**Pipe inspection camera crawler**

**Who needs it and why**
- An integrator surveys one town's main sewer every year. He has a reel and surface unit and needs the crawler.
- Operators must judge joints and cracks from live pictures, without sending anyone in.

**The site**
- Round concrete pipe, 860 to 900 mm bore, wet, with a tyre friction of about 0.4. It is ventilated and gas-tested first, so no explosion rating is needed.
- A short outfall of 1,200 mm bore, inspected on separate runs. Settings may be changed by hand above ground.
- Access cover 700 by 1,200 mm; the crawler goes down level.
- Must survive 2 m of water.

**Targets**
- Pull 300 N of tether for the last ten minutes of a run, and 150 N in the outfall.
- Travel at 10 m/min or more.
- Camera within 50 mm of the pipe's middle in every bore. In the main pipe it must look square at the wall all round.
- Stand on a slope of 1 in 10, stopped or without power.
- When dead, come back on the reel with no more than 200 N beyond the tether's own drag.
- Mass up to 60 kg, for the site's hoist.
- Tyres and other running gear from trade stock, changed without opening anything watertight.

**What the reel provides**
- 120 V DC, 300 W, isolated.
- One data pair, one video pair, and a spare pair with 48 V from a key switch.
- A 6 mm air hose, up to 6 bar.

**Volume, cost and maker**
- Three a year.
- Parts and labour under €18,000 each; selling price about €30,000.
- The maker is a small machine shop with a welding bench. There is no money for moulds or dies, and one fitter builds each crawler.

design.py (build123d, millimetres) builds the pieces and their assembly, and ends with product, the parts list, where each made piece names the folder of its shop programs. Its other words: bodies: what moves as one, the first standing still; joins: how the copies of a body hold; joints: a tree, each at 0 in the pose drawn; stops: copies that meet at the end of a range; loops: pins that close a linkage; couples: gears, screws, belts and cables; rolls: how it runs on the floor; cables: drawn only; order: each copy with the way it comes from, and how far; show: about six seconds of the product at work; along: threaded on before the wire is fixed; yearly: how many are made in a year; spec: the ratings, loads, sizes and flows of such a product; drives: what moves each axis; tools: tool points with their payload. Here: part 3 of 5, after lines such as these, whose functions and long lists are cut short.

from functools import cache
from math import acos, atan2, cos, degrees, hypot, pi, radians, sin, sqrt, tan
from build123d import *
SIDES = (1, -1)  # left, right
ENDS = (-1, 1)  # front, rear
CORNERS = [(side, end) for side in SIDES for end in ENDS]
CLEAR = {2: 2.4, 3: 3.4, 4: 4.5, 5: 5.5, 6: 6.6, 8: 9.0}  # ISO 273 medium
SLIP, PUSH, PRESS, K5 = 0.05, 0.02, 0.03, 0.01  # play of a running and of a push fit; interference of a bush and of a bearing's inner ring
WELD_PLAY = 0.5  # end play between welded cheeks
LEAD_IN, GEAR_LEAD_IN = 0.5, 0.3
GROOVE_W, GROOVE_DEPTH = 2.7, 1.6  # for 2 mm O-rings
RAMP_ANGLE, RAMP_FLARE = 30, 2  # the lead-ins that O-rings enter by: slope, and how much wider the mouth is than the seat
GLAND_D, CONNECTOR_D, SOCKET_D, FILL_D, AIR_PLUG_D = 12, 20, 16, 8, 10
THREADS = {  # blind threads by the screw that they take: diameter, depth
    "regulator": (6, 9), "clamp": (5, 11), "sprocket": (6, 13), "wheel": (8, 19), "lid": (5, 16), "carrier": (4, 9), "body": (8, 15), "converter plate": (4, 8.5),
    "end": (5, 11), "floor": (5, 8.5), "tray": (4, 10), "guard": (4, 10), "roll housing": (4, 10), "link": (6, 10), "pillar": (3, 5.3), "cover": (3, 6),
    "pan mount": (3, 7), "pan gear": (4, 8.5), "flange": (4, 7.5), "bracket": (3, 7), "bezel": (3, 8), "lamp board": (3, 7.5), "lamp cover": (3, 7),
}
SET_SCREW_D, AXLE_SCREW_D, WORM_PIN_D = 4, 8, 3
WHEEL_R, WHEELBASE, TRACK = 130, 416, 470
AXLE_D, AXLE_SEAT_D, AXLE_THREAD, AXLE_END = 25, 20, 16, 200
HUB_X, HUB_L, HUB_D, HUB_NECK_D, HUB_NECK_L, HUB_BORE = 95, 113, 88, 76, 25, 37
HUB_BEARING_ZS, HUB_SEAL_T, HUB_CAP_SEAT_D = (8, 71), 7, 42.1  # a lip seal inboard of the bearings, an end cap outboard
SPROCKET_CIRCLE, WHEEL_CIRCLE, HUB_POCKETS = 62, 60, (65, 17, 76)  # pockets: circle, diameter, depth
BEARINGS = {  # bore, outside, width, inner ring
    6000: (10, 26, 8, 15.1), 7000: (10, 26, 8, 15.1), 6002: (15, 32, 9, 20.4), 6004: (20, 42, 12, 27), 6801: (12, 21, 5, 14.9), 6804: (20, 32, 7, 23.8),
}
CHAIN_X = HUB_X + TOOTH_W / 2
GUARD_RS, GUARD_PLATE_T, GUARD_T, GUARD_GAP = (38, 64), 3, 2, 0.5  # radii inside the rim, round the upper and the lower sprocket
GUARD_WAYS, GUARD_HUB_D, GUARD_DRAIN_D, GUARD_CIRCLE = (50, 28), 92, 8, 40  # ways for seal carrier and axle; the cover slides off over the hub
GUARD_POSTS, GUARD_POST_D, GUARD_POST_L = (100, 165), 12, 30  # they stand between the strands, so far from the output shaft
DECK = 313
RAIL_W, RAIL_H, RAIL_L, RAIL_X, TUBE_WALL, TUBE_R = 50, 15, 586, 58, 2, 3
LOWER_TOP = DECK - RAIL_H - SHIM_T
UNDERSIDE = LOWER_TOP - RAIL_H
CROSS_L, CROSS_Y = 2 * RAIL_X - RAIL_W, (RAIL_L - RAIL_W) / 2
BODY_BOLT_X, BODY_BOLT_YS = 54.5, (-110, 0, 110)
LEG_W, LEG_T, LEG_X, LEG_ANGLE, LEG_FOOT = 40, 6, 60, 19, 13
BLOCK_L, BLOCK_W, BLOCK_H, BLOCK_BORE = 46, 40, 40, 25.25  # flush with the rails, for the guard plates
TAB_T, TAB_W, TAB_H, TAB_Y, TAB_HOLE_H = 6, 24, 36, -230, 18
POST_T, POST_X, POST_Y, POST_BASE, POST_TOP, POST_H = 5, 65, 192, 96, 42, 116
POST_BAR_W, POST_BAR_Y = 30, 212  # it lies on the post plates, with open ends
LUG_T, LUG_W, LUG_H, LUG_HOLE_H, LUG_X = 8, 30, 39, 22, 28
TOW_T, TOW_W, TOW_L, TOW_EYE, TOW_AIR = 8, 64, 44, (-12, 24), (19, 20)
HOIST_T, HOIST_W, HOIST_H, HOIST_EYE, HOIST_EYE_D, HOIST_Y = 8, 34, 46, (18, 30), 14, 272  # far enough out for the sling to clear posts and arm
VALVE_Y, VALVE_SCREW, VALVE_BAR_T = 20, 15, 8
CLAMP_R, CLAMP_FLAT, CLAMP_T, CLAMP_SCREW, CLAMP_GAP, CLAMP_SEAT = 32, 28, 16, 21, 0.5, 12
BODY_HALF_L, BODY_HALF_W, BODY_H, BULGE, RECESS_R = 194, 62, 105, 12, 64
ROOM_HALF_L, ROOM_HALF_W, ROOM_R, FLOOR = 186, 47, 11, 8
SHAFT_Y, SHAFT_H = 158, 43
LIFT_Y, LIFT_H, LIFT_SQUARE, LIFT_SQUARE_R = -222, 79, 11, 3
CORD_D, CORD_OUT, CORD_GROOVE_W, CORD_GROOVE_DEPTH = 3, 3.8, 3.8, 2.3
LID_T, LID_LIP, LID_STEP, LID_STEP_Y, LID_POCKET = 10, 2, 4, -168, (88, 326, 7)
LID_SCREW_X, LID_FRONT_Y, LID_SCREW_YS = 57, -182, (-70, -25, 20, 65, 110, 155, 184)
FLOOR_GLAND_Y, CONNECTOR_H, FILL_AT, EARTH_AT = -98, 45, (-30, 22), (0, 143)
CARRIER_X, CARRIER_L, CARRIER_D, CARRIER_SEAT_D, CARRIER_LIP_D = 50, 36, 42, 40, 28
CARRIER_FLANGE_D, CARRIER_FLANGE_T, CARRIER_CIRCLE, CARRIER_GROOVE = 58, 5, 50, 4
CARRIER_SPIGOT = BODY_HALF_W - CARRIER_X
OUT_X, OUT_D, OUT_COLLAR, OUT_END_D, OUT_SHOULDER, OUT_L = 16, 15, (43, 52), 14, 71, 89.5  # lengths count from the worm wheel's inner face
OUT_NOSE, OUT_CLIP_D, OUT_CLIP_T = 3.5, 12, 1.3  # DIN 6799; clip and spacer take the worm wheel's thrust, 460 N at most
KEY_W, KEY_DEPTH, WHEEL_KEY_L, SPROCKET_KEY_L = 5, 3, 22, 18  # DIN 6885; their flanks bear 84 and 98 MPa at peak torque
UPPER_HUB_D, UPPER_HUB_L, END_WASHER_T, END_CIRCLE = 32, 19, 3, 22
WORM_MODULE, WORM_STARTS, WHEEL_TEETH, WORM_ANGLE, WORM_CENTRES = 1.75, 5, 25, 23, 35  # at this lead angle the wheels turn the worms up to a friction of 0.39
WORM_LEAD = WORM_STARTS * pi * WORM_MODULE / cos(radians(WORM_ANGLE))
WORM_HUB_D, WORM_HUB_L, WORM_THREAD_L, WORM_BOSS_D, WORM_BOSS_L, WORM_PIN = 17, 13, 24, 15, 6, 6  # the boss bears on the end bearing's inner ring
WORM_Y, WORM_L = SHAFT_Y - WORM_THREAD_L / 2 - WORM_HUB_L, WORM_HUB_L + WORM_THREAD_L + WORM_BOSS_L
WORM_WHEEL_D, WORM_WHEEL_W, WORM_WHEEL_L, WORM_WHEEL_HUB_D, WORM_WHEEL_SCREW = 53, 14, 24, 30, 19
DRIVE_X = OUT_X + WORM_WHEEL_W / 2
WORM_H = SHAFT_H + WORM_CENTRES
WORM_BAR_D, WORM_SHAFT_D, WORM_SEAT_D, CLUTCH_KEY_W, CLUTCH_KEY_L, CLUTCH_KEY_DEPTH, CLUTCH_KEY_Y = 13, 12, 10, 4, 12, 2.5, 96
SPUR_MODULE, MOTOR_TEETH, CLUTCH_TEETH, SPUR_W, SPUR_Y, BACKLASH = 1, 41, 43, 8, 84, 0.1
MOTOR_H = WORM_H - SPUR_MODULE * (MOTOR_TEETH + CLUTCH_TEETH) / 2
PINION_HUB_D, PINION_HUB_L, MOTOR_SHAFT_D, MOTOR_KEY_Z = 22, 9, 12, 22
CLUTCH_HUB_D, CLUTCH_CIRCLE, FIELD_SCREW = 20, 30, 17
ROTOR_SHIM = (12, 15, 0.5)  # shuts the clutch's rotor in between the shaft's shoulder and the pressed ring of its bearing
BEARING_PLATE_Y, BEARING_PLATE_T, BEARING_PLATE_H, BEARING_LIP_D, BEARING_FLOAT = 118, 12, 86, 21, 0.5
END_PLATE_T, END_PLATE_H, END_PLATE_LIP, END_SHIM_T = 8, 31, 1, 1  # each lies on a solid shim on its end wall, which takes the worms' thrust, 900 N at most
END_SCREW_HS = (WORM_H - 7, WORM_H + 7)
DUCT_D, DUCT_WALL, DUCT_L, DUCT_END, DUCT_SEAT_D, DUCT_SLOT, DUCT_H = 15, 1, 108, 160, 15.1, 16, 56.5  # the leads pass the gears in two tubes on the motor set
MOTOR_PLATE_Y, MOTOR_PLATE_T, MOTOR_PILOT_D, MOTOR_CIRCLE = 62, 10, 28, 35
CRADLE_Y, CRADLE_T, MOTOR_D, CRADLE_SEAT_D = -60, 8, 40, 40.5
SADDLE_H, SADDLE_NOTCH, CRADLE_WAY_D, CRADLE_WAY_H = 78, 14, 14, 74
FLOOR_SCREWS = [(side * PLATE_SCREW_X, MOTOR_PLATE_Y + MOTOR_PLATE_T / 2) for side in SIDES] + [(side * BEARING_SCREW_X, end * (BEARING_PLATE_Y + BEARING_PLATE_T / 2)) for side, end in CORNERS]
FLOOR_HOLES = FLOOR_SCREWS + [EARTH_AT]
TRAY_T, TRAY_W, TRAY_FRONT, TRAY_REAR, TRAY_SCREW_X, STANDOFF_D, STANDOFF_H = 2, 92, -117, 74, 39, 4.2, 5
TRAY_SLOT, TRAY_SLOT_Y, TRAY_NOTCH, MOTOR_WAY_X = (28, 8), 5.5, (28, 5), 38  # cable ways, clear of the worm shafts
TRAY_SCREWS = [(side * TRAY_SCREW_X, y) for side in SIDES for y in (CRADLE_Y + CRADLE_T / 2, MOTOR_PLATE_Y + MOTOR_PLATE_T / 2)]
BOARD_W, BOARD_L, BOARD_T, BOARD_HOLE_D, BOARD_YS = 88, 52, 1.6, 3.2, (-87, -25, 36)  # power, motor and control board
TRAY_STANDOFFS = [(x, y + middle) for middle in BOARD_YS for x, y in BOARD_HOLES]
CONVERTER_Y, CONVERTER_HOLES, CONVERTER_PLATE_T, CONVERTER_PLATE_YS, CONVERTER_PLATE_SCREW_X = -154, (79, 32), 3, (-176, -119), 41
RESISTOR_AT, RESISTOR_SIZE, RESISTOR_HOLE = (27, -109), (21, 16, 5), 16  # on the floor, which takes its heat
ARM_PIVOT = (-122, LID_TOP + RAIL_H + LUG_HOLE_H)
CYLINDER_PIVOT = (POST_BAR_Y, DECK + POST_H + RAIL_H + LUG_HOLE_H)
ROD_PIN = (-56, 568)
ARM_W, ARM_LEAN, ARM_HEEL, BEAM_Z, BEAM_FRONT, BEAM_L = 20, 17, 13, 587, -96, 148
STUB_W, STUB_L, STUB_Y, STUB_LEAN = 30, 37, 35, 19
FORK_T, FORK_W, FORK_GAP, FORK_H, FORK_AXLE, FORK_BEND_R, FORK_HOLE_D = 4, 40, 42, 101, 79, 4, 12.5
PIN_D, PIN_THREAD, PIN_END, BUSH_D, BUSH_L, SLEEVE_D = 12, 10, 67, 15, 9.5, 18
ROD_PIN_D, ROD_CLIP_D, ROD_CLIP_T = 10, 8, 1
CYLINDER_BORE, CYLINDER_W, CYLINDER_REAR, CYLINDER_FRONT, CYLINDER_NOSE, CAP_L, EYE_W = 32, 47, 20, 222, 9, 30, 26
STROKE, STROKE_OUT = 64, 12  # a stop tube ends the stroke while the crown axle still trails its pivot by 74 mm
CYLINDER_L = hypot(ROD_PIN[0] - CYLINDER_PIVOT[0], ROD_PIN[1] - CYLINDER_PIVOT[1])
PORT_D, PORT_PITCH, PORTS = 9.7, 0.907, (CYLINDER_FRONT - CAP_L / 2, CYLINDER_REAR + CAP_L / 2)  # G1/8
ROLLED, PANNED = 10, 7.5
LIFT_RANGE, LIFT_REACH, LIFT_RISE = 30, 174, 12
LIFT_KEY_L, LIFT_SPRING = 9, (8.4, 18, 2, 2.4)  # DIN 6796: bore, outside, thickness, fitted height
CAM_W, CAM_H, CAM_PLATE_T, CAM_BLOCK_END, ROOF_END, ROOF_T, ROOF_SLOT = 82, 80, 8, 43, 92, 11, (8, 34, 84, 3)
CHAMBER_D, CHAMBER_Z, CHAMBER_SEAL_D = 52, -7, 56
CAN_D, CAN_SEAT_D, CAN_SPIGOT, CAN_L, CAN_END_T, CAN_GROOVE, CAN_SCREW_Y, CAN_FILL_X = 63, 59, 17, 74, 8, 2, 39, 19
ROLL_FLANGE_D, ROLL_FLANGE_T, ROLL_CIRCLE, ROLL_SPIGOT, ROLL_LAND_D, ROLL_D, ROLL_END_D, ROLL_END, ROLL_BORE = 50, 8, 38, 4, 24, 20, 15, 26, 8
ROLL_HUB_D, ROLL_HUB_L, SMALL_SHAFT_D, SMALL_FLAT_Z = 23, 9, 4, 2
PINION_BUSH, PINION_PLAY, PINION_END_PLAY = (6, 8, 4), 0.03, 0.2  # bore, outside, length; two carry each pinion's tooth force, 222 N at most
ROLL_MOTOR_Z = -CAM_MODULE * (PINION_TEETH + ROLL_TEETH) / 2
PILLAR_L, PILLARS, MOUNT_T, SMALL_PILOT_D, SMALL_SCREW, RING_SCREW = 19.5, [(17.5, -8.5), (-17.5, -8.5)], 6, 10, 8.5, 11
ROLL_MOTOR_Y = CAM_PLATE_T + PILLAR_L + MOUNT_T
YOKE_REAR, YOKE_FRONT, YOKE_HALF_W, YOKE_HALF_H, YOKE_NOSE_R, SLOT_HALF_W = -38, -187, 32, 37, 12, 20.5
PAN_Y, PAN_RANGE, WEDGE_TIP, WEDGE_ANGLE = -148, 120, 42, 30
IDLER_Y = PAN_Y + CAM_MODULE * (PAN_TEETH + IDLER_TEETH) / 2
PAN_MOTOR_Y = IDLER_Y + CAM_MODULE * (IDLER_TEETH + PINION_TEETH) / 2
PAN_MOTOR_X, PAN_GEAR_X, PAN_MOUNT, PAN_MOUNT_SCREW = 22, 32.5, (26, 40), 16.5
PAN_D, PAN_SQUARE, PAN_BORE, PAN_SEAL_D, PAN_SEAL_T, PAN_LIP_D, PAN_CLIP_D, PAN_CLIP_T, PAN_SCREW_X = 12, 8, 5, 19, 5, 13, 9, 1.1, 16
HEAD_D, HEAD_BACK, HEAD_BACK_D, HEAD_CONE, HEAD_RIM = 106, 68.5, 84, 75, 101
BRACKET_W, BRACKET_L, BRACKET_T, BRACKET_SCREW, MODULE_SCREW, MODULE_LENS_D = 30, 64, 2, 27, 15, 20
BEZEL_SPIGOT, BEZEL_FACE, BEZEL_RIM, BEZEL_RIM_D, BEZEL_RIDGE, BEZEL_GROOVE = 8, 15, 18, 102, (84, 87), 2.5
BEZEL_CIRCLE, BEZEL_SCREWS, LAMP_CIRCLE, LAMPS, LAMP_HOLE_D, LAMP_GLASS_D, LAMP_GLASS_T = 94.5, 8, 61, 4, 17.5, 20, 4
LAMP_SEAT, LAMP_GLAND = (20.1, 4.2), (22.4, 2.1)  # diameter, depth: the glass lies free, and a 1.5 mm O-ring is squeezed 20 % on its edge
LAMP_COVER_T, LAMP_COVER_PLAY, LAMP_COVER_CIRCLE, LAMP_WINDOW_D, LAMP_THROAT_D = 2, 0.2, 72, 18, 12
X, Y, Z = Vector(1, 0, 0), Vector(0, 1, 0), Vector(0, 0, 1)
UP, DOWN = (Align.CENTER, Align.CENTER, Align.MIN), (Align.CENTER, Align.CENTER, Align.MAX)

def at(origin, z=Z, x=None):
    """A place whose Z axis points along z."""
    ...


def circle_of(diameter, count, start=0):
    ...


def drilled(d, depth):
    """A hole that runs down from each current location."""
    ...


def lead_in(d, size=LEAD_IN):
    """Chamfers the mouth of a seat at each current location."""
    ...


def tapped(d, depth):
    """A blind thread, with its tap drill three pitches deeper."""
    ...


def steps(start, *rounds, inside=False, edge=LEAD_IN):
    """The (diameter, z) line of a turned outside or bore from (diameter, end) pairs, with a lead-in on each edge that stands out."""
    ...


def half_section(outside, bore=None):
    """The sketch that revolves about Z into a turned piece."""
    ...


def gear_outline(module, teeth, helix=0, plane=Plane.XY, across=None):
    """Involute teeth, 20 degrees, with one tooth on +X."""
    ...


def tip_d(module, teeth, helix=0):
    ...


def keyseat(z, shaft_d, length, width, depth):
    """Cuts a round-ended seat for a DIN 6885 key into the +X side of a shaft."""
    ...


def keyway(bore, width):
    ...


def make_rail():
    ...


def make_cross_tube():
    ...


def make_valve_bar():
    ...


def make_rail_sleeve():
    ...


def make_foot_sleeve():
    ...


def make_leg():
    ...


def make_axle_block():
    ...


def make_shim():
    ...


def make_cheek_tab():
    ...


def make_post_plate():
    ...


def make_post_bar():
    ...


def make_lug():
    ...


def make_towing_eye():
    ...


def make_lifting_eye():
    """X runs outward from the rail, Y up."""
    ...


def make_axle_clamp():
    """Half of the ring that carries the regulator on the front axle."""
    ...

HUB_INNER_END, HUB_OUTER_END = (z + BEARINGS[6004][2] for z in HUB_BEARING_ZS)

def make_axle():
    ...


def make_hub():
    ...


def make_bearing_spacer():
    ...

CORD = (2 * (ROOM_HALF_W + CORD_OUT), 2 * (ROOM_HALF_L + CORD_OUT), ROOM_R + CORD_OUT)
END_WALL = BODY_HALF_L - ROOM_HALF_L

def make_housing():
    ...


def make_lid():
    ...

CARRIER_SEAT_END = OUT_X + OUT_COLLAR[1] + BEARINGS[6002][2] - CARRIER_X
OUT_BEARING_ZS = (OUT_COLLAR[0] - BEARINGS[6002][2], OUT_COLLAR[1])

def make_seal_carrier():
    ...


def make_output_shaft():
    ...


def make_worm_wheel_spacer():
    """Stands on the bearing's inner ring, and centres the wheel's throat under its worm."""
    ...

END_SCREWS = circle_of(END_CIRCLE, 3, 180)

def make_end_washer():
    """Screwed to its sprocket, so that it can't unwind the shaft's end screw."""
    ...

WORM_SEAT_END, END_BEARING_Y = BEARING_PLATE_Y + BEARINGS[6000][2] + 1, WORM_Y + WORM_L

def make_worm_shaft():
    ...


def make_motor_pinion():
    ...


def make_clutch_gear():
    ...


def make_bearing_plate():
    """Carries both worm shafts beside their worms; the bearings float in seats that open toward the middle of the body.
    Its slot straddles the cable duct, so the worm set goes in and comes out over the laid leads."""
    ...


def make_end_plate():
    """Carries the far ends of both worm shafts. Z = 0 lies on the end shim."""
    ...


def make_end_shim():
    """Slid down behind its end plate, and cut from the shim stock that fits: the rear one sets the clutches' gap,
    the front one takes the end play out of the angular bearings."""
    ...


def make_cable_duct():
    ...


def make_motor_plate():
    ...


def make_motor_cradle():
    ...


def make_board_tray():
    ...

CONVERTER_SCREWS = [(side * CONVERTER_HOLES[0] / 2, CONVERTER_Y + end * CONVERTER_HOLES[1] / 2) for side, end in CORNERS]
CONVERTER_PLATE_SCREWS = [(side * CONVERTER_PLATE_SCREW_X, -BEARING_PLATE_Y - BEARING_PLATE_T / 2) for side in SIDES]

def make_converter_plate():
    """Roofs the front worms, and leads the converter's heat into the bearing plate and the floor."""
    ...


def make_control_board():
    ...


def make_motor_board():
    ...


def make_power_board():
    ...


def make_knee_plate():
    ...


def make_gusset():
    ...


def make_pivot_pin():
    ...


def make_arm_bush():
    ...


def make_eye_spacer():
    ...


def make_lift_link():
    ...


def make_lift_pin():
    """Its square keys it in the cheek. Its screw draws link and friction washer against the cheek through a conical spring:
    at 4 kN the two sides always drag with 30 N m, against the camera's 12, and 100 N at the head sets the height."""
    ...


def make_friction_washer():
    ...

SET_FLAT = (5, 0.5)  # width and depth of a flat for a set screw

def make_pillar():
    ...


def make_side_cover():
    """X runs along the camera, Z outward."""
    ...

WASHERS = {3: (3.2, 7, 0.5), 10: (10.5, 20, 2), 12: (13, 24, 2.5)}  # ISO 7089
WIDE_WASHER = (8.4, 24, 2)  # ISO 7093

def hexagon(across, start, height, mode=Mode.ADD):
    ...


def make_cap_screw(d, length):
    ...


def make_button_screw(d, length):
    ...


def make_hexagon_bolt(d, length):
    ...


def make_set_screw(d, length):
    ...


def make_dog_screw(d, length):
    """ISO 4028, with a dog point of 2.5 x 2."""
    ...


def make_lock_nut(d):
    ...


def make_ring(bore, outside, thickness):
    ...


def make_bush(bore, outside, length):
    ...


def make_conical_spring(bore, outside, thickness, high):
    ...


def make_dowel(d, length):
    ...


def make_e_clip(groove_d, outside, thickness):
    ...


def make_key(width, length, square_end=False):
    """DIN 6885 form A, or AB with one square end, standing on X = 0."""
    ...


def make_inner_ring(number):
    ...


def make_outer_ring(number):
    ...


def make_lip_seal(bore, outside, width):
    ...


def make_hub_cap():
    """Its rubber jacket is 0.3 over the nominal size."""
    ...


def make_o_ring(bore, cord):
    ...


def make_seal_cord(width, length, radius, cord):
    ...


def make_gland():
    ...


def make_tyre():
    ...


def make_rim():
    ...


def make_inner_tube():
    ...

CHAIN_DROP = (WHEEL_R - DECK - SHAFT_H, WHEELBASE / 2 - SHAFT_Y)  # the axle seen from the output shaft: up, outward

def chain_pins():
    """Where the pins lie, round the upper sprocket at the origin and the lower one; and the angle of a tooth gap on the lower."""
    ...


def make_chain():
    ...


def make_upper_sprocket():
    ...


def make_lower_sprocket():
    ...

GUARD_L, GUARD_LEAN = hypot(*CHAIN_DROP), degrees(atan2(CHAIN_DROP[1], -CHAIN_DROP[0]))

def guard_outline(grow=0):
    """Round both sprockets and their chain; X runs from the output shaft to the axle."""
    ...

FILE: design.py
def make_guard_plate():
    """Turned over, it fits the other two corners."""
    with BuildPart() as plate:
        extrude(guard_outline(GUARD_T), GUARD_PLATE_T, dir=Z)
        with Locations((0, 0, GUARD_PLATE_T)):
            drilled(GUARD_WAYS[0], GUARD_PLATE_T)
        with Locations((GUARD_L, 0, GUARD_PLATE_T)):
            drilled(GUARD_WAYS[1], GUARD_PLATE_T)
        with Locations(*[(GUARD_L + x, y, GUARD_PLATE_T) for x, y in circle_of(GUARD_CIRCLE, 4, 45 + GUARD_LEAN)]):
            drilled(CLEAR[4], GUARD_PLATE_T)
        with Locations(*[(x, 0, GUARD_PLATE_T) for x in GUARD_POSTS]):
            drilled(CLEAR[4], GUARD_PLATE_T)
    return plate.part


def make_guard_post():
    with BuildPart() as post:
        Cylinder(GUARD_POST_D / 2, GUARD_POST_L, align=UP)
        with Locations((0, 0, GUARD_POST_L), at((0, 0, 0), -Z)):
            tapped(*THREADS["guard"])
    return post.part


def make_guard_face():
    with BuildPart() as face:
        extrude(guard_outline(GUARD_T), GUARD_T, dir=Z)
        with Locations((GUARD_L, 0, GUARD_T)):
            drilled(GUARD_HUB_D, GUARD_T)
        with Locations(*[(x, 0, GUARD_T) for x in GUARD_POSTS]):
            drilled(CLEAR[4], GUARD_T)
    return face.part


def make_guard_rim():
    """A bent strip, with a drain at its foot."""
    width = GUARD_POST_L - GUARD_GAP
    with BuildPart() as rim:
        extrude(guard_outline(GUARD_T), width, dir=Z)
        extrude(guard_outline(), width, dir=Z, mode=Mode.SUBTRACT)
        with Locations(at((GUARD_L + GUARD_RS[1] + GUARD_T, 0, width / 2), X)):
            drilled(GUARD_DRAIN_D, 2 * GUARD_T)
    return rim.part


# ---------------------------------------------------------------- Bought parts: drives and electrics
GEARHEAD_L, MOTOR_SHAFT_L = 56, 30
FIELD_D, FIELD_L, ROTOR_L = 42, 14, 11.5
SMALL_D, SMALL_L, SMALL_SHAFT_L, SLIP_RING_L = 22, 52, 16, 38
CONVERTER_BASE_T, TERMINAL_X, TERMINAL_Y, TERMINAL_H, MODULE_L, TAG_T, TAG_L = 2.5, 14, 21, 10, 46, 0.8, 15
CONNECTOR_BACK, SOCKET_L, CAMERA_PLUG_OUT, CAMERA_PLUG_L = 6, 13, 24, 28

def twisted(section, start, length, twist):
    """Helical teeth, right-handed; the section is given as it stands half way along."""
    return Pos(0, 0, start) * Solid.extrude_linear_with_rotation(section.rotate(Axis.Z, -twist / 2), (0, 0, 0), (0, 0, length), twist)


def make_worm():
    """Five involute starts; one stands on +X over the wheel's axis."""
    with BuildPart() as worm:
        add(twisted(gear_outline(WORM_MODULE, WORM_STARTS, 90 - WORM_ANGLE), WORM_HUB_L, WORM_THREAD_L, 360 * WORM_THREAD_L / WORM_LEAD))
        revolve(half_section(steps(0, (WORM_HUB_D, WORM_HUB_L + 2), (WORM_BOSS_D, WORM_L), edge=0.3)), Axis.Z)
        revolve(half_section(steps(0, (WORM_SEAT_D, WORM_L), inside=True, edge=0.3)), Axis.Z, mode=Mode.SUBTRACT)
        with Locations(at((WORM_HUB_D, 0, WORM_PIN), X)):
            drilled(WORM_PIN_D, 2 * WORM_HUB_D)
    return worm.part


def make_worm_wheel():
    """Throated and hobbed to its worm, for line contact; a gap stands over the keyway."""
    teeth = gear_outline(WORM_MODULE, WHEEL_TEETH, WORM_ANGLE, across=WORM_WHEEL_D).rotate(Axis.Z, 180 / WHEEL_TEETH)
    with BuildPart() as wheel:
        add(twisted(teeth, 0, WORM_WHEEL_W, degrees(WORM_WHEEL_W * sin(radians(WORM_ANGLE)) / (WORM_MODULE * WHEEL_TEETH / 2))))
        with Locations((0, 0, WORM_WHEEL_W / 2)):
            Torus(WORM_CENTRES, WORM_CENTRES - tip_d(WORM_MODULE, WHEEL_TEETH, WORM_ANGLE) / 2, mode=Mode.SUBTRACT)
        Cylinder(WORM_WHEEL_HUB_D / 2, WORM_WHEEL_L, align=UP)
        with Locations((0, 0, WORM_WHEEL_L)):
            drilled(OUT_D, WORM_WHEEL_L)
            lead_in(OUT_D)
        keyway(OUT_D, KEY_W)
        with Locations(at((WORM_WHEEL_HUB_D / 2, 0, WORM_WHEEL_SCREW), X)):
            drilled(SET_SCREW_D, WORM_WHEEL_HUB_D / 2)
    return wheel.part


def make_drive_motor():
    """Gearhead, motor, brake and encoder, behind the flange at Z = 0."""
    with BuildPart() as motor:
        revolve(half_section(steps(-169, (30, -153), (MOTOR_D, -128), (MOTOR_D - 2, -127), (MOTOR_D, -GEARHEAD_L), (42, 0), (MOTOR_PILOT_D - SLIP, 3))), Axis.Z)
        with Locations((0, 0, 3)):
            drilled(MOTOR_SHAFT_D + 0.1, 23)
        with Locations(*circle_of(MOTOR_CIRCLE, 4)):
            drilled(4, 9)
    return motor.part


def make_drive_motor_shaft():
    with BuildPart() as shaft:
        revolve(half_section(steps(-19.9, (MOTOR_SHAFT_D, MOTOR_SHAFT_L), edge=0.3)), Axis.Z)
        keyseat(MOTOR_KEY_Z, MOTOR_SHAFT_D, CLUTCH_KEY_L, CLUTCH_KEY_W, CLUTCH_KEY_DEPTH)
    return shaft.part


def make_clutch_field():
    with BuildPart() as field:
        revolve(half_section(steps(0, (FIELD_D, FIELD_L)), [(19, 0), (19, FIELD_L)]), Axis.Z)
        with Locations(*[(0, way * FIELD_SCREW, FIELD_L) for way in SIDES]):
            drilled(3, 8)
    return field.part


def make_clutch_rotor():
    """Z = 0 is the face that carries the gear."""
    with BuildPart() as rotor:
        revolve(half_section(steps(-SPUR_W, (CLUTCH_HUB_D - SLIP, 0), (40, ROTOR_L), (18.8, ROTOR_L + FIELD_L)), [(WORM_SHAFT_D, -SPUR_W), (WORM_SHAFT_D, ROTOR_L + FIELD_L)]), Axis.Z)
        keyway(WORM_SHAFT_D, CLUTCH_KEY_W)
        with Locations(*[at((x, y, 0), -Z) for x, y in circle_of(CLUTCH_CIRCLE, 3)]):
            drilled(3, 8)
    return rotor.part


def make_camera_motor():
    with BuildPart() as motor:
        revolve(half_section(steps(-SMALL_L, (SMALL_D - 2, -44), (SMALL_D, -22), (SMALL_D - 1, -21), (SMALL_D, 0), (SMALL_PILOT_D - PUSH, 1.5), edge=0.3)), Axis.Z)
        with Locations((0, 0, 1.5)):
            drilled(SMALL_SHAFT_D + 0.1, 9.5)
        with Locations(*[(0, way * SMALL_SCREW) for way in SIDES]):
            drilled(2, 5.5)
    return motor.part


def make_camera_motor_shaft():
    with BuildPart() as shaft:
        revolve(half_section(steps(-7.9, (SMALL_SHAFT_D, SMALL_SHAFT_L), edge=0.3)), Axis.Z)
        with Locations((0, SMALL_SHAFT_D / 2 - SET_FLAT[1], SMALL_FLAT_Z)):
            Box(SMALL_SHAFT_D, SMALL_SHAFT_D, SMALL_SHAFT_L, align=(Align.CENTER, Align.MIN, Align.MIN), mode=Mode.SUBTRACT)
    return shaft.part


def make_slip_ring():
    with BuildPart() as stator:
        with BuildSketch():
            SlotOverall(28, 15.6)
        extrude(amount=5)
        Cylinder(7.8, SLIP_RING_L, align=UP)
        with Locations(at((0, 0, 0), -Z)):
            drilled(ROLL_BORE + 0.1, 20)
            with Locations(*[(way * RING_SCREW, 0) for way in SIDES]):
                drilled(2, 5)
        with Locations(*[(way * RING_SCREW, 0, 5) for way in SIDES]):
            drilled(2, 5)
    return stator.part


def make_slip_ring_rotor():
    with BuildPart() as rotor:
        revolve(half_section(steps(-14, (ROLL_BORE - SLIP, 19.9), edge=0.3)), Axis.Z)
    return rotor.part


def make_camera_module():
    with BuildPart() as module:
        with BuildSketch():
            RectangleRounded(30, 38, 6)
        extrude(amount=-MODULE_L)
        Cylinder(MODULE_LENS_D / 2, 24, align=UP)
        with Locations((0, 0, 24)):
            drilled(15, 1)
        with Locations(*[(0, up * MODULE_SCREW) for up in SIDES]):
            drilled(2, 5.5)
    return module.part


def make_reflector():
    """It stands on the lamp board, round its three LEDs."""
    depth = BEZEL_FACE - LAMP_SEAT[1]
    with BuildPart() as reflector:
        revolve(half_section([(LAMP_HOLE_D - 0.1, 0), (LAMP_HOLE_D - 0.1, depth)], [(LAMP_THROAT_D, 0), (LAMP_THROAT_D + 2.5, 0.4 * depth), (LAMP_HOLE_D - 1.3, depth)]), Axis.Z)
    return reflector.part


def make_disc(d, thickness):
    with BuildPart() as disc:
        revolve(half_section(steps(0, (d, thickness), edge=0.2)), Axis.Z)
    return disc.part


def make_lamp_glass():
    """Its inner edge is ground to a slope, which opens the O-ring."""
    slope = LEAD_IN / tan(radians(RAMP_ANGLE))
    with BuildPart() as glass:
        revolve(half_section([(LAMP_GLASS_D - 2 * LEAD_IN, 0), (LAMP_GLASS_D, slope), *steps(0, (LAMP_GLASS_D, LAMP_GLASS_T), edge=0.2)[2:]]), Axis.Z)
    return glass.part


def make_brake_resistor():
    """TO-247, about its screw hole; the lead leaves along -X."""
    with BuildPart() as resistor:
        with Locations((-RESISTOR_HOLE, 0)):
            Box(*RESISTOR_SIZE, align=(Align.MIN, Align.CENTER, Align.MIN))
        with Locations((0, 0, RESISTOR_SIZE[2])):
            drilled(CLEAR[3], RESISTOR_SIZE[2])
    return resistor.part


def make_converter():
    with BuildPart() as converter:
        Box(86, 2 * TERMINAL_Y, CONVERTER_BASE_T, align=UP)
        with Locations((0, -TERMINAL_Y)):
            Box(72, 32, 9.4, align=(Align.CENTER, Align.MIN, Align.MIN))
        with Locations((0, TERMINAL_Y)):  # the covered screw terminals
            Box(44, 10, 14, align=(Align.CENTER, Align.MAX, Align.MIN))
        with Locations(*[at((side * TERMINAL_X, TERMINAL_Y, TERMINAL_H), Y) for side in SIDES]):
            drilled(5, 4)
        with Locations(*[(x, y - CONVERTER_Y, CONVERTER_BASE_T) for x, y in CONVERTER_SCREWS]):
            drilled(CLEAR[3], CONVERTER_BASE_T)
    return converter.part


def make_connector():
    with BuildPart() as connector:
        revolve(half_section(steps(-END_WALL - CONNECTOR_BACK, (16, -END_WALL), (20, 0), (26, 26))), Axis.Z)
        hexagon(28, 0, 7)
        with Locations((0, 0, 26)):
            drilled(20, 13)
        with Locations(*[(x, y, 13) for x, y in circle_of(12, 9) + [(0, 0)]]):
            Cylinder(0.8, 9, align=UP)
    return connector.part


def make_camera_socket():
    """IEC 61076-2-101, M12."""
    with BuildPart() as socket:
        revolve(half_section(steps(-END_WALL - 3, (13, -END_WALL), (SOCKET_D, 0), (12, SOCKET_L))), Axis.Z)
        hexagon(19, 0, 4)
    return socket.part


def make_camera_plug():
    """The cable leaves along +X."""
    with BuildPart() as plug:
        revolve(half_section(steps(5, (15, 17), (13, CAMERA_PLUG_OUT + 7))), Axis.Z)
        with Locations(at((0, 0, CAMERA_PLUG_OUT), X)):
            Cone(6, 4, CAMERA_PLUG_L, align=UP)
        Cylinder(6, SOCKET_L, align=UP, mode=Mode.SUBTRACT)
    return plug.part


def make_earth_tag():
    with BuildPart() as tag:
        with BuildSketch():
            Circle(5)
            Rectangle(4, TAG_L, align=(Align.CENTER, Align.MIN))
            Circle(2.65, mode=Mode.SUBTRACT)
        extrude(amount=TAG_T)
        with Locations(at((0, TAG_L, 2.2), Y)):
            Cylinder(2, 7, align=DOWN)
    return tag.part


def make_cable_bush(hole, wall):
    with BuildPart() as bush:
        revolve(half_section([(hole, -1), (hole, wall), (hole + 2, wall), (hole + 2, wall + 1)], steps(-1, (hole - 2, wall + 1), inside=True, edge=0.3)), Axis.Z)
    return bush.part


def make_lead_bush():
    with BuildPart() as bush:
        revolve(half_section(steps(-1, (8, 0), (PAN_BORE, 4), edge=0.2), steps(-1, (3.4, 4), inside=True, edge=0.3)), Axis.Z)
    return bush.part


def make_nipple(thread, length, across, tip_d):
    """A screw-in air nipple: the fill valves and the plug for the air line."""
    with BuildPart() as nipple:
        revolve(half_section(steps(-length, (thread, 0), (across - 1, 5), (tip_d, 12), (tip_d - 2, 14), (tip_d, 20))), Axis.Z)
        hexagon(across, 0, 5)
    return nipple.part


def make_desiccant(width):
    with BuildPart() as pack:
        Box(width, 36, 9, align=UP)
        fillet(pack.edges().filter_by(Axis.Z), 4)
    return pack.part


# ---------------------------------------------------------------- Bought parts: air
PISTON_L, PISTON_BACK = 24, 66
CYLINDER_NECK = CYLINDER_FRONT - CAP_L
TIE_SCREWS = [(side * 16.25, end * 16.25) for side, end in CORNERS]  # ISO 15552, 32 mm
ELBOW_OUT, ELBOW_L, VALVE_H, REGULATOR_H = 12, 16, 28, 27
VALVE_L, VALVE_PORT_X, VALVE_PORT_Z, REDUCER_L = 62, 9, -15, 40


def cylinder_cap(start):
    with BuildSketch(Plane.XY.offset(start)) as cap:
        RectangleRounded(CYLINDER_W, CYLINDER_W, 5)
    extrude(cap.sketch, CAP_L)
    with Locations(at((CYLINDER_W / 2, 0, start + CAP_L / 2), X)):
        drilled(PORT_D, 8)


def make_cylinder_barrel():
    """Z runs from the rear pivot toward the rod."""
    with BuildPart() as barrel:
        cylinder_cap(CYLINDER_REAR)
        with BuildSketch(Plane.XY.offset(CYLINDER_REAR + CAP_L)):
            RectangleRounded(CYLINDER_W - 8, CYLINDER_W - 8, 8)
            with Locations(*TIE_SCREWS):
                Circle(6)
        extrude(amount=CYLINDER_NECK - CYLINDER_REAR - CAP_L)
        with BuildSketch(Plane.YZ):
            Circle(12)
            Rectangle(24, CYLINDER_REAR, align=(Align.CENTER, Align.MIN))
            Circle(PIN_D / 2, mode=Mode.SUBTRACT)
        extrude(amount=EYE_W / 2, both=True)
        with Locations((0, 0, PISTON_BACK + STROKE + PISTON_L)):
            drilled(CYLINDER_BORE, STROKE + PISTON_L)
        with Locations((0, 0, CYLINDER_NECK)):
            drilled(12.1, STROKE)
            with Locations(*TIE_SCREWS):
                drilled(5, 14)
    return barrel.part


def make_cylinder_head():
    with BuildPart() as head:
        cylinder_cap(CYLINDER_NECK)
        with Locations((0, 0, CYLINDER_FRONT)):
            Cylinder(15, CYLINDER_NOSE, align=UP)
            with Locations(*TIE_SCREWS):
                drilled(9, 5)
                drilled(CLEAR[5], CAP_L)
        with Locations((0, 0, CYLINDER_FRONT + CYLINDER_NOSE)):
            drilled(12.1, CAP_L + CYLINDER_NOSE)
    return head.part


def make_cylinder_rod():
    piston = PISTON_BACK + STROKE_OUT
    with BuildPart() as rod:
        revolve(half_section(steps(piston, (CYLINDER_BORE - 0.1, piston + PISTON_L), (12, CYLINDER_L - 38), (16, CYLINDER_L - 8), edge=0)), Axis.Z)
        hexagon(17, CYLINDER_L - 43, 5)
        with Locations(at((0, 0, CYLINDER_L), X)):
            Cylinder(13, ARM_W - 0.6)
            Cylinder(ROD_PIN_D / 2, ARM_W, mode=Mode.SUBTRACT)
    return rod.part


def make_elbow():
    """The hose leaves along +X. Its needle throttles the air both ways, so that a vented cylinder starts gently, and is set for 27 mm/s at the rod."""
    with BuildPart() as elbow:
        revolve(half_section(steps(-6, (PORT_D, 5), (11, ELBOW_OUT + 5), (4, ELBOW_OUT + 11))), Axis.Z)
        hexagon(13, 0, 5)
        hexagon(7, ELBOW_OUT + 5, 2.5)  # the needle's lock nut
        with Locations(at((0, 0, ELBOW_OUT), X)):
            Cylinder(4.8, ELBOW_L, align=UP)
        with Locations(at((ELBOW_L, 0, ELBOW_OUT), X)):
            drilled(6, 8)
    return elbow.part


def make_air_valve():
    with BuildPart() as valve:
        Box(34, VALVE_L, VALVE_H, align=DOWN)
        with Locations((0, 0, -4)):
            Box(22, 60, 22, align=(Align.CENTER, Align.MAX, Align.MAX))  # both solenoids
        with Locations(*[(0, end * VALVE_SCREW) for end in ENDS]):
            drilled(CLEAR[5], VALVE_H)
        with Locations(at((VALVE_PORT_X, VALVE_L / 2, VALVE_PORT_Z), Y)):
            drilled(PORT_D, 8)
    return valve.part


def make_pressure_reducer():
    """Screwed into the valve's port to the rod side; the hose leaves along +Z."""
    with BuildPart() as reducer:
        revolve(half_section(steps(-6, (PORT_D, 0), (13.5, REDUCER_L - 10), (11, REDUCER_L))), Axis.Z)
        hexagon(14, 0, 8)
        with Locations((0, 0, REDUCER_L)):
            drilled(6, 8)
    return reducer.part


def make_regulator():
    with BuildPart() as regulator:
        revolve(half_section(steps(-8, (6, 0), (18, 8), edge=0.3)), Axis.Z)
        with Locations(at((0, 0, REGULATOR_H), X, Z)):
            add(make_disc(48, 26).moved(Pos(0, 0, -16)))
            Cylinder(15, 26, align=UP)  # the knob
    return regulator.part


# ---------------------------------------------------------------- Places
BODY = Pos(0, 0, DECK)
LID = Pos(0, 0, DECK + BODY_H)
TRAY = Pos(0, 0, DECK + FLOOR + SADDLE_H)
ACROSS = lambda y, z, side=1, x=Y: at((0, y, z), side * X, x)  # Z across the crawler
FLAT_SIDE = lambda x, y, z: at((x, y, z), X, Y)  # a plate that is drawn in (y, z)
WHEELS = [at((0, end * WHEELBASE / 2, WHEEL_R), side * X, Z) for side, end in CORNERS]
HUBS = [wheel * Rot(0, 0, -side * end * chain_pins()[1]) * Pos(0, 0, HUB_X) for wheel, (side, end) in zip(WHEELS, CORNERS)]
RIMS = [hub * Rot(0, 0, 180 if side > 0 else 90) * Pos(0, 0, TRACK / 2 - HUB_X) for hub, (side, end) in zip(HUBS, CORNERS)]
SHAFTS = [at((side * OUT_X, end * SHAFT_Y, DECK + SHAFT_H), side * X, Z) for side, end in CORNERS]
CARRIERS = [shaft * Pos(0, 0, CARRIER_X - OUT_X) for shaft in SHAFTS]
WORM_SHAFTS = [at((side * DRIVE_X, 0, DECK + WORM_H), Y, -Z) for side in SIDES]
WORMS = [at((side * DRIVE_X, end * WORM_Y, DECK + WORM_H), end * Y, -Z) for side, end in CORNERS]
WORM_BEARINGS = [worm * Pos(0, 0, BEARING_PLATE_Y - WORM_Y) for worm in WORMS]
END_BEARINGS = [worm * Pos(0, 0, END_BEARING_Y - WORM_Y) for worm in WORMS]
END_WALLS = [BODY * at((0, end * ROOM_HALF_L, WORM_H), -end * Y, end * X) for end in ENDS]
WALL_SCREWS = [BODY * at((0, end * BODY_HALF_L, z), end * Y) for end in ENDS for z in END_SCREW_HS]
CONVERTER_PLATE = BODY * Pos(0, 0, FLOOR + BEARING_PLATE_H)
CAMERA_SOCKET = BODY * at((0, -BODY_HALF_L, CONNECTOR_H), -Y, (-1, 0, -1))
MOTORS = [at((side * DRIVE_X, MOTOR_PLATE_Y, DECK + MOTOR_H), Y, -Z) for side in SIDES]
PINIONS = [motor * Pos(0, 0, SPUR_Y - PINION_HUB_L - MOTOR_PLATE_Y) for motor in MOTORS]
UPRIGHT = lambda y: at((0, y, DECK + FLOOR), -Y, X)  # a cross plate whose Z points forward

STUB = Pos(0, STUB_Y, BEAM_Z + ARM_W) * Rot(-STUB_LEAN, 0, 0)
FORK = STUB * Pos(0, 0, STUB_L)
CROWN = FORK * at((0, 0, FORK_AXLE), X, Y)
PIVOTS = (ARM_PIVOT, CYLINDER_PIVOT)
CYLINDER = at((0, *CYLINDER_PIVOT), (0, ROD_PIN[0] - CYLINDER_PIVOT[0], ROD_PIN[1] - CYLINDER_PIVOT[1]), X)
ELBOWS = [CYLINDER * at((CYLINDER_W / 2, 0, z), X, way) for z, way in zip(PORTS, ((0, 1, -0.4), (0, -0.8, -1)))]
VALVE = Pos(0, VALVE_Y, UNDERSIDE)
REDUCER = VALVE * at((VALVE_PORT_X, VALVE_L / 2, VALVE_PORT_Z), Y)
EARTH = BODY * Pos(*EARTH_AT, FLOOR)
RESISTOR = BODY * Pos(*RESISTOR_AT, FLOOR)
CLAMPS = [at((0, -WHEELBASE / 2, WHEEL_R), X, up * Y) for up in SIDES]
REGULATOR = Pos(0, -WHEELBASE / 2, WHEEL_R + CLAMP_FLAT)
TOW = Pos(0, RAIL_L / 2, DECK - (RAIL_H + TOW_T) / 2)
AIR_PLUG = TOW * Pos(*TOW_AIR, TOW_T)
RAIL_SIDE = RAIL_X + RAIL_W / 2
HOISTS = [at((side * RAIL_SIDE, end * HOIST_Y + side * HOIST_T / 2, DECK - RAIL_H), -side * Y, side * X) for side, end in CORNERS]
GUARDS = [at((side * RAIL_SIDE, end * SHAFT_Y, DECK + SHAFT_H), side * X, (0, end * CHAIN_DROP[1], CHAIN_DROP[0])) for side, end in CORNERS]

LIFT_AT = (LIFT_Y, DECK + LIFT_H)
LIFTED = Pos(0, *LIFT_AT)
CAM = LIFTED * Pos(0, -LIFT_REACH, -LIFT_RISE)
YOKE = CAM * Rot(0, ROLLED, 0)
NOD = YOKE * Pos(0, PAN_Y, 0) * Rot(-PANNED, 0, 0)
ROLL = YOKE * at((0, 0, 0), Y, -Z)  # Z along the roll axis, toward the rear
ROLL_MOTOR = CAM * at((0, ROLL_MOTOR_Y, ROLL_MOTOR_Z), -Y, -Z)
ROLL_MOUNT = CAM * at((0, ROLL_MOTOR_Y, 0), -Y, X)
SLIP_RING = CAM * at((0, ROLL_MOTOR_Y, 0), Y, X)
CAN_AT = CAM * at((0, CAM_BLOCK_END - CAN_SPIGOT, CHAMBER_Z), Y, X)
PAN = [NOD * at((0, 0, 0), side * X, -Y) for side in SIDES]
PAN_MOTOR = YOKE * at((PAN_MOTOR_X, PAN_MOTOR_Y, 0), X, -Y)
CAMERA_MOTORS = (ROLL_MOTOR, PAN_MOTOR)
IDLER = YOKE * at((0, IDLER_Y, 0), X, Y)
COVERS = [YOKE * at((side * YOKE_HALF_W, 0, 0), side * X, Y) for side in SIDES]
HEAD = NOD * at((0, 0, 0), -Y, X)
FACE = HEAD * Pos(0, 0, HEAD_RIM - BEZEL_SPIGOT)
FLIP = Rot(180, 0, 0)
GLANDS = [BODY * at((0, FLOOR_GLAND_Y, 0), -Z), CAN_AT * Pos(0, 0, CAN_L)]
up = lambda z: Pos(0, 0, z)

if __name__ == "__main__":
    rail, cross_tube, leg, axle_block, shim, lug = make_rail(), make_cross_tube(), make_leg(), make_axle_block(), make_shim(), make_lug()
    rail_sleeve, foot_sleeve, lift_pin, fill_valve = make_rail_sleeve(), make_foot_sleeve(), make_lift_pin(), make_nipple(FILL_D, 8, 13, 7.7)
    cheek_tab, post_plate, axle_clamp, axle, hub, bearing_spacer = make_cheek_tab(), make_post_plate(), make_axle_clamp(), make_axle(), make_hub(), make_bearing_spacer()
    tyre, rim, inner_tube, chain, upper_sprocket, lower_sprocket = make_tyre(), make_rim(), make_inner_tube(), make_chain(), make_upper_sprocket(), make_lower_sprocket()
    seal_carrier, out_shaft, worm_wheel, worm, worm_shaft = make_seal_carrier(), make_output_shaft(), make_worm_wheel(), make_worm(), make_worm_shaft()
    motor_pinion, clutch_gear, bearing_plate, drive_motor, drive_motor_shaft = make_motor_pinion(), make_clutch_gear(), make_bearing_plate(), make_drive_motor(), make_drive_motor_shaft()
    clutch_field, clutch_rotor, knee_plate, pivot_pin, arm_bush, eye_spacer = make_clutch_field(), make_clutch_rotor(), make_knee_plate(), make_pivot_pin(), make_arm_bush(), make_eye_spacer()
    lift_link, friction_washer, pillar, pinion_bush, side_cover = make_lift_link(), make_friction_washer(), make_pillar(), make_bush(*PINION_BUSH), make_side_cover()
    camera_motor, camera_motor_shaft, reflector, gland, elbow = make_camera_motor(), make_camera_motor_shaft(), make_reflector(), make_gland(), make_elbow()
    hub_cap, end_washer, end_plate, cable_duct, lift_spring, dog_screw = make_hub_cap(), make_end_washer(), make_end_plate(), make_cable_duct(), make_conical_spring(*LIFT_SPRING), make_dog_screw(SET_SCREW_D, 12)
    wheel_spacer, end_shim, gusset, lamp_glass = make_worm_wheel_spacer(), make_end_shim(), make_gusset(), make_lamp_glass()
    lifting_eye, guard_plate, guard_post, guard_face, guard_rim = make_lifting_eye(), make_guard_plate(), make_guard_post(), make_guard_face(), make_guard_rim()
    inner, outer = ({number: make(number) for number in BEARINGS} for make in (make_inner_ring, make_outer_ring))
    cap, button, bolt, grub, nut, ring, o_ring, lip_seal, key, dowel, clip, disc, cord = map(cache, (make_cap_screw, make_button_screw, make_hexagon_bolt, make_set_screw, make_lock_nut, make_ring, make_o_ring, make_lip_seal, make_key, make_dowel, make_e_clip, make_disc, make_seal_cord))
    assembly = Compound(children=[
        *[Pos(side * RAIL_X, 0, top - RAIL_H / 2) * Rot(0, 0, 90 - 90 * side) * rail for top in (LOWER_TOP, DECK) for side in SIDES],  # Rail
        *[Pos(0, end * CROSS_Y, top - RAIL_H / 2) * cross_tube for top in (LOWER_TOP, DECK) for end in ENDS],  # Cross tube
        VALVE * up(VALVE_BAR_T / 2) * make_valve_bar(),  # Valve bar-1
        *[Pos(side * LEG_X, end * WHEELBASE / 2, WHEEL_R + BLOCK_H / 2) * Rot(0, 0, turn) * Pos(0, LEG_FOOT, 0) * Rot(-LEG_ANGLE, 0, 0) * leg for side, end in CORNERS for turn in (0, 180)],  # Leg
        *[Pos(side * LEG_X, end * WHEELBASE / 2, WHEEL_R) * axle_block for side, end in CORNERS],  # Axle block
        *[Pos(side * BODY_BOLT_X, y, LOWER_TOP) * shim for side in SIDES for y in BODY_BOLT_YS],  # Shim
        *[FLAT_SIDE(side * (BODY_HALF_W + WELD_PLAY + TAB_T / 2) - TAB_T / 2, TAB_Y, DECK + TAB_HOLE_H) * cheek_tab for side in SIDES],  # Cheek tab
        *[FLAT_SIDE(side * (POST_X + POST_T / 2) - POST_T / 2, POST_Y, DECK) * post_plate for side in SIDES],  # Post plate
        Pos(0, POST_BAR_Y, DECK + POST_H + RAIL_H / 2) * make_post_bar(),  # Post bar-1
        *[FLAT_SIDE(side * (LUG_X + LUG_T / 2) - LUG_T / 2, *pivot) * lug for pivot in PIVOTS for side in SIDES],  # Lug
        TOW * make_towing_eye(),  # Towing eye-1
        *[place * lifting_eye for place in HOISTS],  # Lifting eye
        *[Pos(side * BODY_BOLT_X, y, top - RAIL_H) * rail_sleeve for top in (LOWER_TOP, DECK) for side in SIDES for y in BODY_BOLT_YS],  # Rail sleeve
        *[at((side * BODY_BOLT_X, y, UNDERSIDE), -Z) * ring(*WIDE_WASHER) for side in SIDES for y in BODY_BOLT_YS],  # Body washer
        *[at((side * BODY_BOLT_X, y, UNDERSIDE - WIDE_WASHER[2]), -Z) * cap(8, 45) for side in SIDES for y in BODY_BOLT_YS],  # Body screw
        *[ACROSS(TAB_Y, DECK + TAB_HOLE_H, side) * up(BODY_HALF_W) * ring(6.1, 12, WELD_PLAY) for side in SIDES],  # Tab shim

        *[ACROSS(TAB_Y, DECK + TAB_HOLE_H, side) * up(BODY_HALF_W + WELD_PLAY + TAB_T) * bolt(6, 16) for side in SIDES],  # Tab screw

        *[ACROSS(end * WHEELBASE / 2, WHEEL_R) * axle for end in ENDS],  # Axle
        *[at((side * LEG_X, end * WHEELBASE / 2, WHEEL_R - AXLE_D / 2 - 8), -Z) * grub(8, 8) for side, end in CORNERS],  # Axle set screw
        *[place * hub for place in HUBS],  # Hub
        *[place * up(z) * inner[6004] for place in HUBS for z in HUB_BEARING_ZS],  # Wheel bearing inner
        *[place * up(z) * outer[6004] for place in HUBS for z in HUB_BEARING_ZS],  # Wheel bearing outer
        *[place * up(HUB_INNER_END) * bearing_spacer for place in HUBS],  # Bearing spacer
        *[place * lip_seal(AXLE_D, BEARINGS[6004][1], HUB_SEAL_T) for place in HUBS],  # Hub seal
        *[place * up(HUB_OUTER_END) * nut(AXLE_THREAD) for place in HUBS],  # Axle nut
        *[place * up(HUB_L - HUB_SEAL_T) * hub_cap for place in HUBS],  # Hub cap
        *[place * lower_sprocket for place in HUBS],  # Lower sprocket
        *[place * Pos(*spot) * FLIP * cap(6, 16) for place in HUBS for spot in circle_of(SPROCKET_CIRCLE, 4)],  # Sprocket screw
        *[place * rim for place in RIMS],  # Rim
        *[place * up(TRACK / 2) * tyre for place in WHEELS],  # Tyre
        *[place * inner_tube for place in RIMS],  # Inner tube
        *[place * Pos(*spot, HUB_L) * cap(8, 20) for place in HUBS for spot in circle_of(WHEEL_CIRCLE, 4)],  # Wheel screw
        *[at((side * CHAIN_X, end * SHAFT_Y, DECK + SHAFT_H), -end * X, Z) * chain for side, end in CORNERS],  # Chain
        *[place * (up(GUARD_PLATE_T) * FLIP if side == end else up(0)) * guard_plate for place, (side, end) in zip(GUARDS, CORNERS)],  # Guard plate
        *[at((side * (RAIL_SIDE + GUARD_PLATE_T), end * WHEELBASE / 2 + y, WHEEL_R + z), side * X) * button(4, 10) for side, end in CORNERS for y, z in circle_of(GUARD_CIRCLE, 4, 45)],  # Guard plate screw
        *[place * Pos(x, 0, GUARD_PLATE_T) * guard_post for place in GUARDS for x in GUARD_POSTS],  # Guard post
        *[place * Pos(x, 0, 0) * FLIP * button(4, 10) for place in GUARDS for x in GUARD_POSTS],  # Guard post screw
        *[place * up(GUARD_PLATE_T + GUARD_POST_L) * guard_face for place in GUARDS],  # Guard face
        *[place * up(GUARD_PLATE_T + GUARD_GAP) * guard_rim for place in GUARDS],  # Guard rim
        *[place * Pos(x, 0, GUARD_PLATE_T + GUARD_POST_L + GUARD_T) * button(4, 10) for place in GUARDS for x in GUARD_POSTS],  # Guard screw

        BODY * make_housing(),  # Housing-1
        LID * make_lid(),  # Lid-1
        LID * up(CORD_D / 2 - CORD_GROOVE_DEPTH) * cord(*CORD, CORD_D),  # Lid seal-1
        *[LID * Pos(side * LID_SCREW_X, y, LID_T - LID_STEP * (y < LID_STEP_Y)) * button(5, 20) for side in SIDES for y in (LID_FRONT_Y, *LID_SCREW_YS)],  # Lid screw
        *[place * seal_carrier for place in CARRIERS],  # Seal carrier
        *[place * up(CARRIER_GROOVE + GROOVE_W / 2) * o_ring(36, 2) for place in CARRIERS],  # Carrier seal
        *[place * up(CARRIER_SEAT_END + 2) * lip_seal(OUT_D, 26, 7) for place in CARRIERS],  # Output seal
        *[place * Pos(*spot, CARRIER_SPIGOT + CARRIER_FLANGE_T) * cap(4, 12) for place in CARRIERS for spot in circle_of(CARRIER_CIRCLE, 4, 45)],  # Carrier screw
        *[place * out_shaft for place in SHAFTS],  # Output shaft
        *[place * up(z) * inner[6002] for place in SHAFTS for z in OUT_BEARING_ZS],  # Output bearing inner
        *[place * up(z) * outer[6002] for place in SHAFTS for z in OUT_BEARING_ZS],  # Output bearing outer
        *[place * Pos(OUT_D / 2 - KEY_DEPTH, 0, WORM_WHEEL_L / 2) * key(KEY_W, WHEEL_KEY_L) for place in SHAFTS],  # Output key
        *[place * Pos(OUT_END_D / 2 - KEY_DEPTH, 0, OUT_L - SPROCKET_KEY_L / 2) * key(KEY_W, SPROCKET_KEY_L, square_end=True) for place in SHAFTS],  # Sprocket key
        *[place * up(WORM_WHEEL_L) * wheel_spacer for place in SHAFTS],  # Worm wheel spacer
        *[place * worm_wheel for place in SHAFTS],  # Worm wheel
        *[place * up(-OUT_CLIP_T) * Rot(0, 0, 180) * clip(OUT_CLIP_D, 23, OUT_CLIP_T) for place in SHAFTS],  # Worm wheel clip
        *[place * at((OUT_D / 2 - KEY_DEPTH + KEY_W + 5, 0, WORM_WHEEL_SCREW), X) * grub(4, 5) for place in SHAFTS],  # Worm wheel screw
        *[place * up(OUT_SHOULDER) * upper_sprocket for place in SHAFTS],  # Upper sprocket
        *[place * up(OUT_SHOULDER + UPPER_HUB_L) * end_washer for place in SHAFTS],  # End washer
        *[place * Pos(*spot, OUT_SHOULDER + UPPER_HUB_L + END_WASHER_T) * cap(4, 10) for place in SHAFTS for spot in END_SCREWS],  # End washer screw
        *[place * up(OUT_SHOULDER + UPPER_HUB_L + END_WASHER_T) * cap(5, 12) for place in SHAFTS],  # End screw

        *[at((0, end * BEARING_PLATE_Y, DECK + FLOOR), -end * Y, end * X) * bearing_plate for end in ENDS],  # Bearing plate
        UPRIGHT(MOTOR_PLATE_Y + MOTOR_PLATE_T) * make_motor_plate(),  # Motor plate-1
        UPRIGHT(CRADLE_Y + CRADLE_T) * make_motor_cradle(),  # Motor cradle-1
        BODY * at((0, CRADLE_Y, CRADLE_WAY_H), Y) * make_cable_bush(CRADLE_WAY_D, CRADLE_T),  # Cradle bush-1
        *[BODY * Pos(*spot) * FLIP * ring(5.7, 10, 1) for spot in FLOOR_HOLES],  # Floor seal
        *[BODY * Pos(*spot, -1) * FLIP * cap(5, 16) for spot in FLOOR_SCREWS],  # Floor screw
        EARTH * up(-FLOOR - 1) * FLIP * cap(5, 16),  # Earth screw-1
        EARTH * make_earth_tag(),  # Earth tag-1
        EARTH * up(TAG_T) * nut(5),  # Earth nut-1
        RESISTOR * make_brake_resistor(),  # Brake resistor-1
        RESISTOR * up(-FLOOR) * FLIP * ring(3.6, 7.5, 1),  # Resistor seal-1
        RESISTOR * up(-FLOOR - 1) * FLIP * cap(3, 20),  # Resistor screw-1
        RESISTOR * up(RESISTOR_SIZE[2]) * ring(*WASHERS[3]),  # Resistor washer-1
        RESISTOR * up(RESISTOR_SIZE[2] + WASHERS[3][2]) * nut(3),  # Resistor nut-1
        *[place * end_shim for place in END_WALLS],  # End shim
        *[place * up(END_SHIM_T) * end_plate for place in END_WALLS],  # End plate
        *[place * ring(5.7, 10, 1) for place in WALL_SCREWS],  # Wall seal
        *[place * up(1) * cap(5, 20) for place in WALL_SCREWS],  # Wall screw
        *[BODY * at((0, end * DUCT_END, DUCT_H), -end * Y) * cable_duct for end in ENDS],  # Cable duct
        *[place * worm_shaft for place in WORM_SHAFTS],  # Worm shaft
        *[place * worm for place in WORMS],  # Worm
        *[place * at((-8, 0, WORM_PIN), X) * dowel(WORM_PIN_D, 16) for place in WORMS],  # Worm pin
        *[place * inner[6000] for place in WORM_BEARINGS],  # Worm bearing inner
        *[place * outer[6000] for place in WORM_BEARINGS],  # Worm bearing outer
        *[place * inner[7000] for place in END_BEARINGS],  # End bearing inner
        *[place * outer[7000] for place in END_BEARINGS],  # End bearing outer
        *[place * up(BEARING_PLATE_Y - FIELD_L) * clutch_field for place in WORM_SHAFTS],  # Clutch field
        *[place * Pos(0, way * FIELD_SCREW, BEARING_PLATE_Y + BEARING_PLATE_T) * cap(3, 18) for place in WORM_SHAFTS for way in SIDES],  # Field screw
        *[place * up(SPUR_Y + SPUR_W) * clutch_rotor for place in WORM_SHAFTS],  # Clutch rotor
        *[place * Pos(WORM_SHAFT_D / 2 - CLUTCH_KEY_DEPTH, 0, CLUTCH_KEY_Y) * key(CLUTCH_KEY_W, CLUTCH_KEY_L) for place in WORM_SHAFTS],  # Clutch key
        *[place * up(BEARING_PLATE_Y - ROTOR_SHIM[2]) * ring(*ROTOR_SHIM) for place in WORM_SHAFTS],  # Rotor shim
        *[place * up(SPUR_Y) * clutch_gear for place in WORM_SHAFTS],  # Clutch gear
        *[place * Pos(*spot, SPUR_Y) * FLIP * cap(3, 14) for place in WORM_SHAFTS for spot in circle_of(CLUTCH_CIRCLE, 3)],  # Clutch gear screw
        *[place * drive_motor for place in MOTORS],  # Drive motor
        *[place * drive_motor_shaft for place in MOTORS],  # Drive motor shaft
        *[place * Pos(*spot, MOTOR_PLATE_T) * cap(4, 16) for place in MOTORS for spot in circle_of(MOTOR_CIRCLE, 4)],  # Motor screw
        *[place * motor_pinion for place in PINIONS],  # Motor pinion
        *[place * Pos(MOTOR_SHAFT_D / 2 - CLUTCH_KEY_DEPTH, 0, MOTOR_KEY_Z) * key(CLUTCH_KEY_W, CLUTCH_KEY_L) for place in MOTORS],  # Motor key
        *[place * at((0, MOTOR_SHAFT_D / 2 + 5, PINION_HUB_L / 2), Y) * grub(4, 5) for place in PINIONS],  # Motor pinion screw
        TRAY * make_board_tray(),  # Board tray-1
        *[TRAY * Pos(*spot, TRAY_T) * button(4, 10) for spot in TRAY_SCREWS],  # Tray screw
        *[TRAY * Pos(*spot) * ring(3, STANDOFF_D, STANDOFF_H) for spot in TRAY_STANDOFFS],  # Standoff
        *[TRAY * Pos(side * MOTOR_WAY_X, TRAY_SLOT_Y) * make_cable_bush(TRAY_SLOT[1], TRAY_T) for side in SIDES],  # Tray bush
        TRAY * Pos(0, BOARD_YS[2], STANDOFF_H) * make_control_board(),  # Control board-1
        TRAY * Pos(0, BOARD_YS[1], STANDOFF_H) * make_motor_board(),  # Motor board-1
        TRAY * Pos(0, BOARD_YS[0], STANDOFF_H) * make_power_board(),  # Power board-1
        *[TRAY * Pos(*spot, STANDOFF_H + BOARD_T) * button(3, 6) for spot in TRAY_STANDOFFS],  # Board screw
        CONVERTER_PLATE * make_converter_plate(),  # Converter plate-1
        *[CONVERTER_PLATE * Pos(*spot, CONVERTER_PLATE_T) * button(4, 10) for spot in CONVERTER_PLATE_SCREWS],  # Converter plate screw
        CONVERTER_PLATE * Pos(0, CONVERTER_Y, CONVERTER_PLATE_T) * make_converter(),  # Converter-1
        *[CONVERTER_PLATE * Pos(*spot, CONVERTER_PLATE_T + CONVERTER_BASE_T) * cap(3, 12) for spot in CONVERTER_SCREWS],  # Converter screw
        *[CONVERTER_PLATE * Pos(*spot) * FLIP * nut(3) for spot in CONVERTER_SCREWS],  # Converter nut
        BODY * at((0, BODY_HALF_L, CONNECTOR_H), Y) * make_connector(),  # Tether connector-1
        CAMERA_SOCKET * make_camera_socket(),  # Camera socket-1
        CAMERA_SOCKET * make_camera_plug(),  # Camera plug-1
        BODY * at((FILL_AT[0], BODY_HALF_L, FILL_AT[1]), Y) * fill_valve,  # Fill valve-1
        CAN_AT * Pos(CAN_FILL_X, 0, CAN_L) * fill_valve,  # Fill valve-2
        *[place * gland for place in GLANDS],  # Gland
        LID * Pos(0, BEARING_PLATE_Y, LID_POCKET[2]) * FLIP * make_desiccant(24),  # Desiccant-1
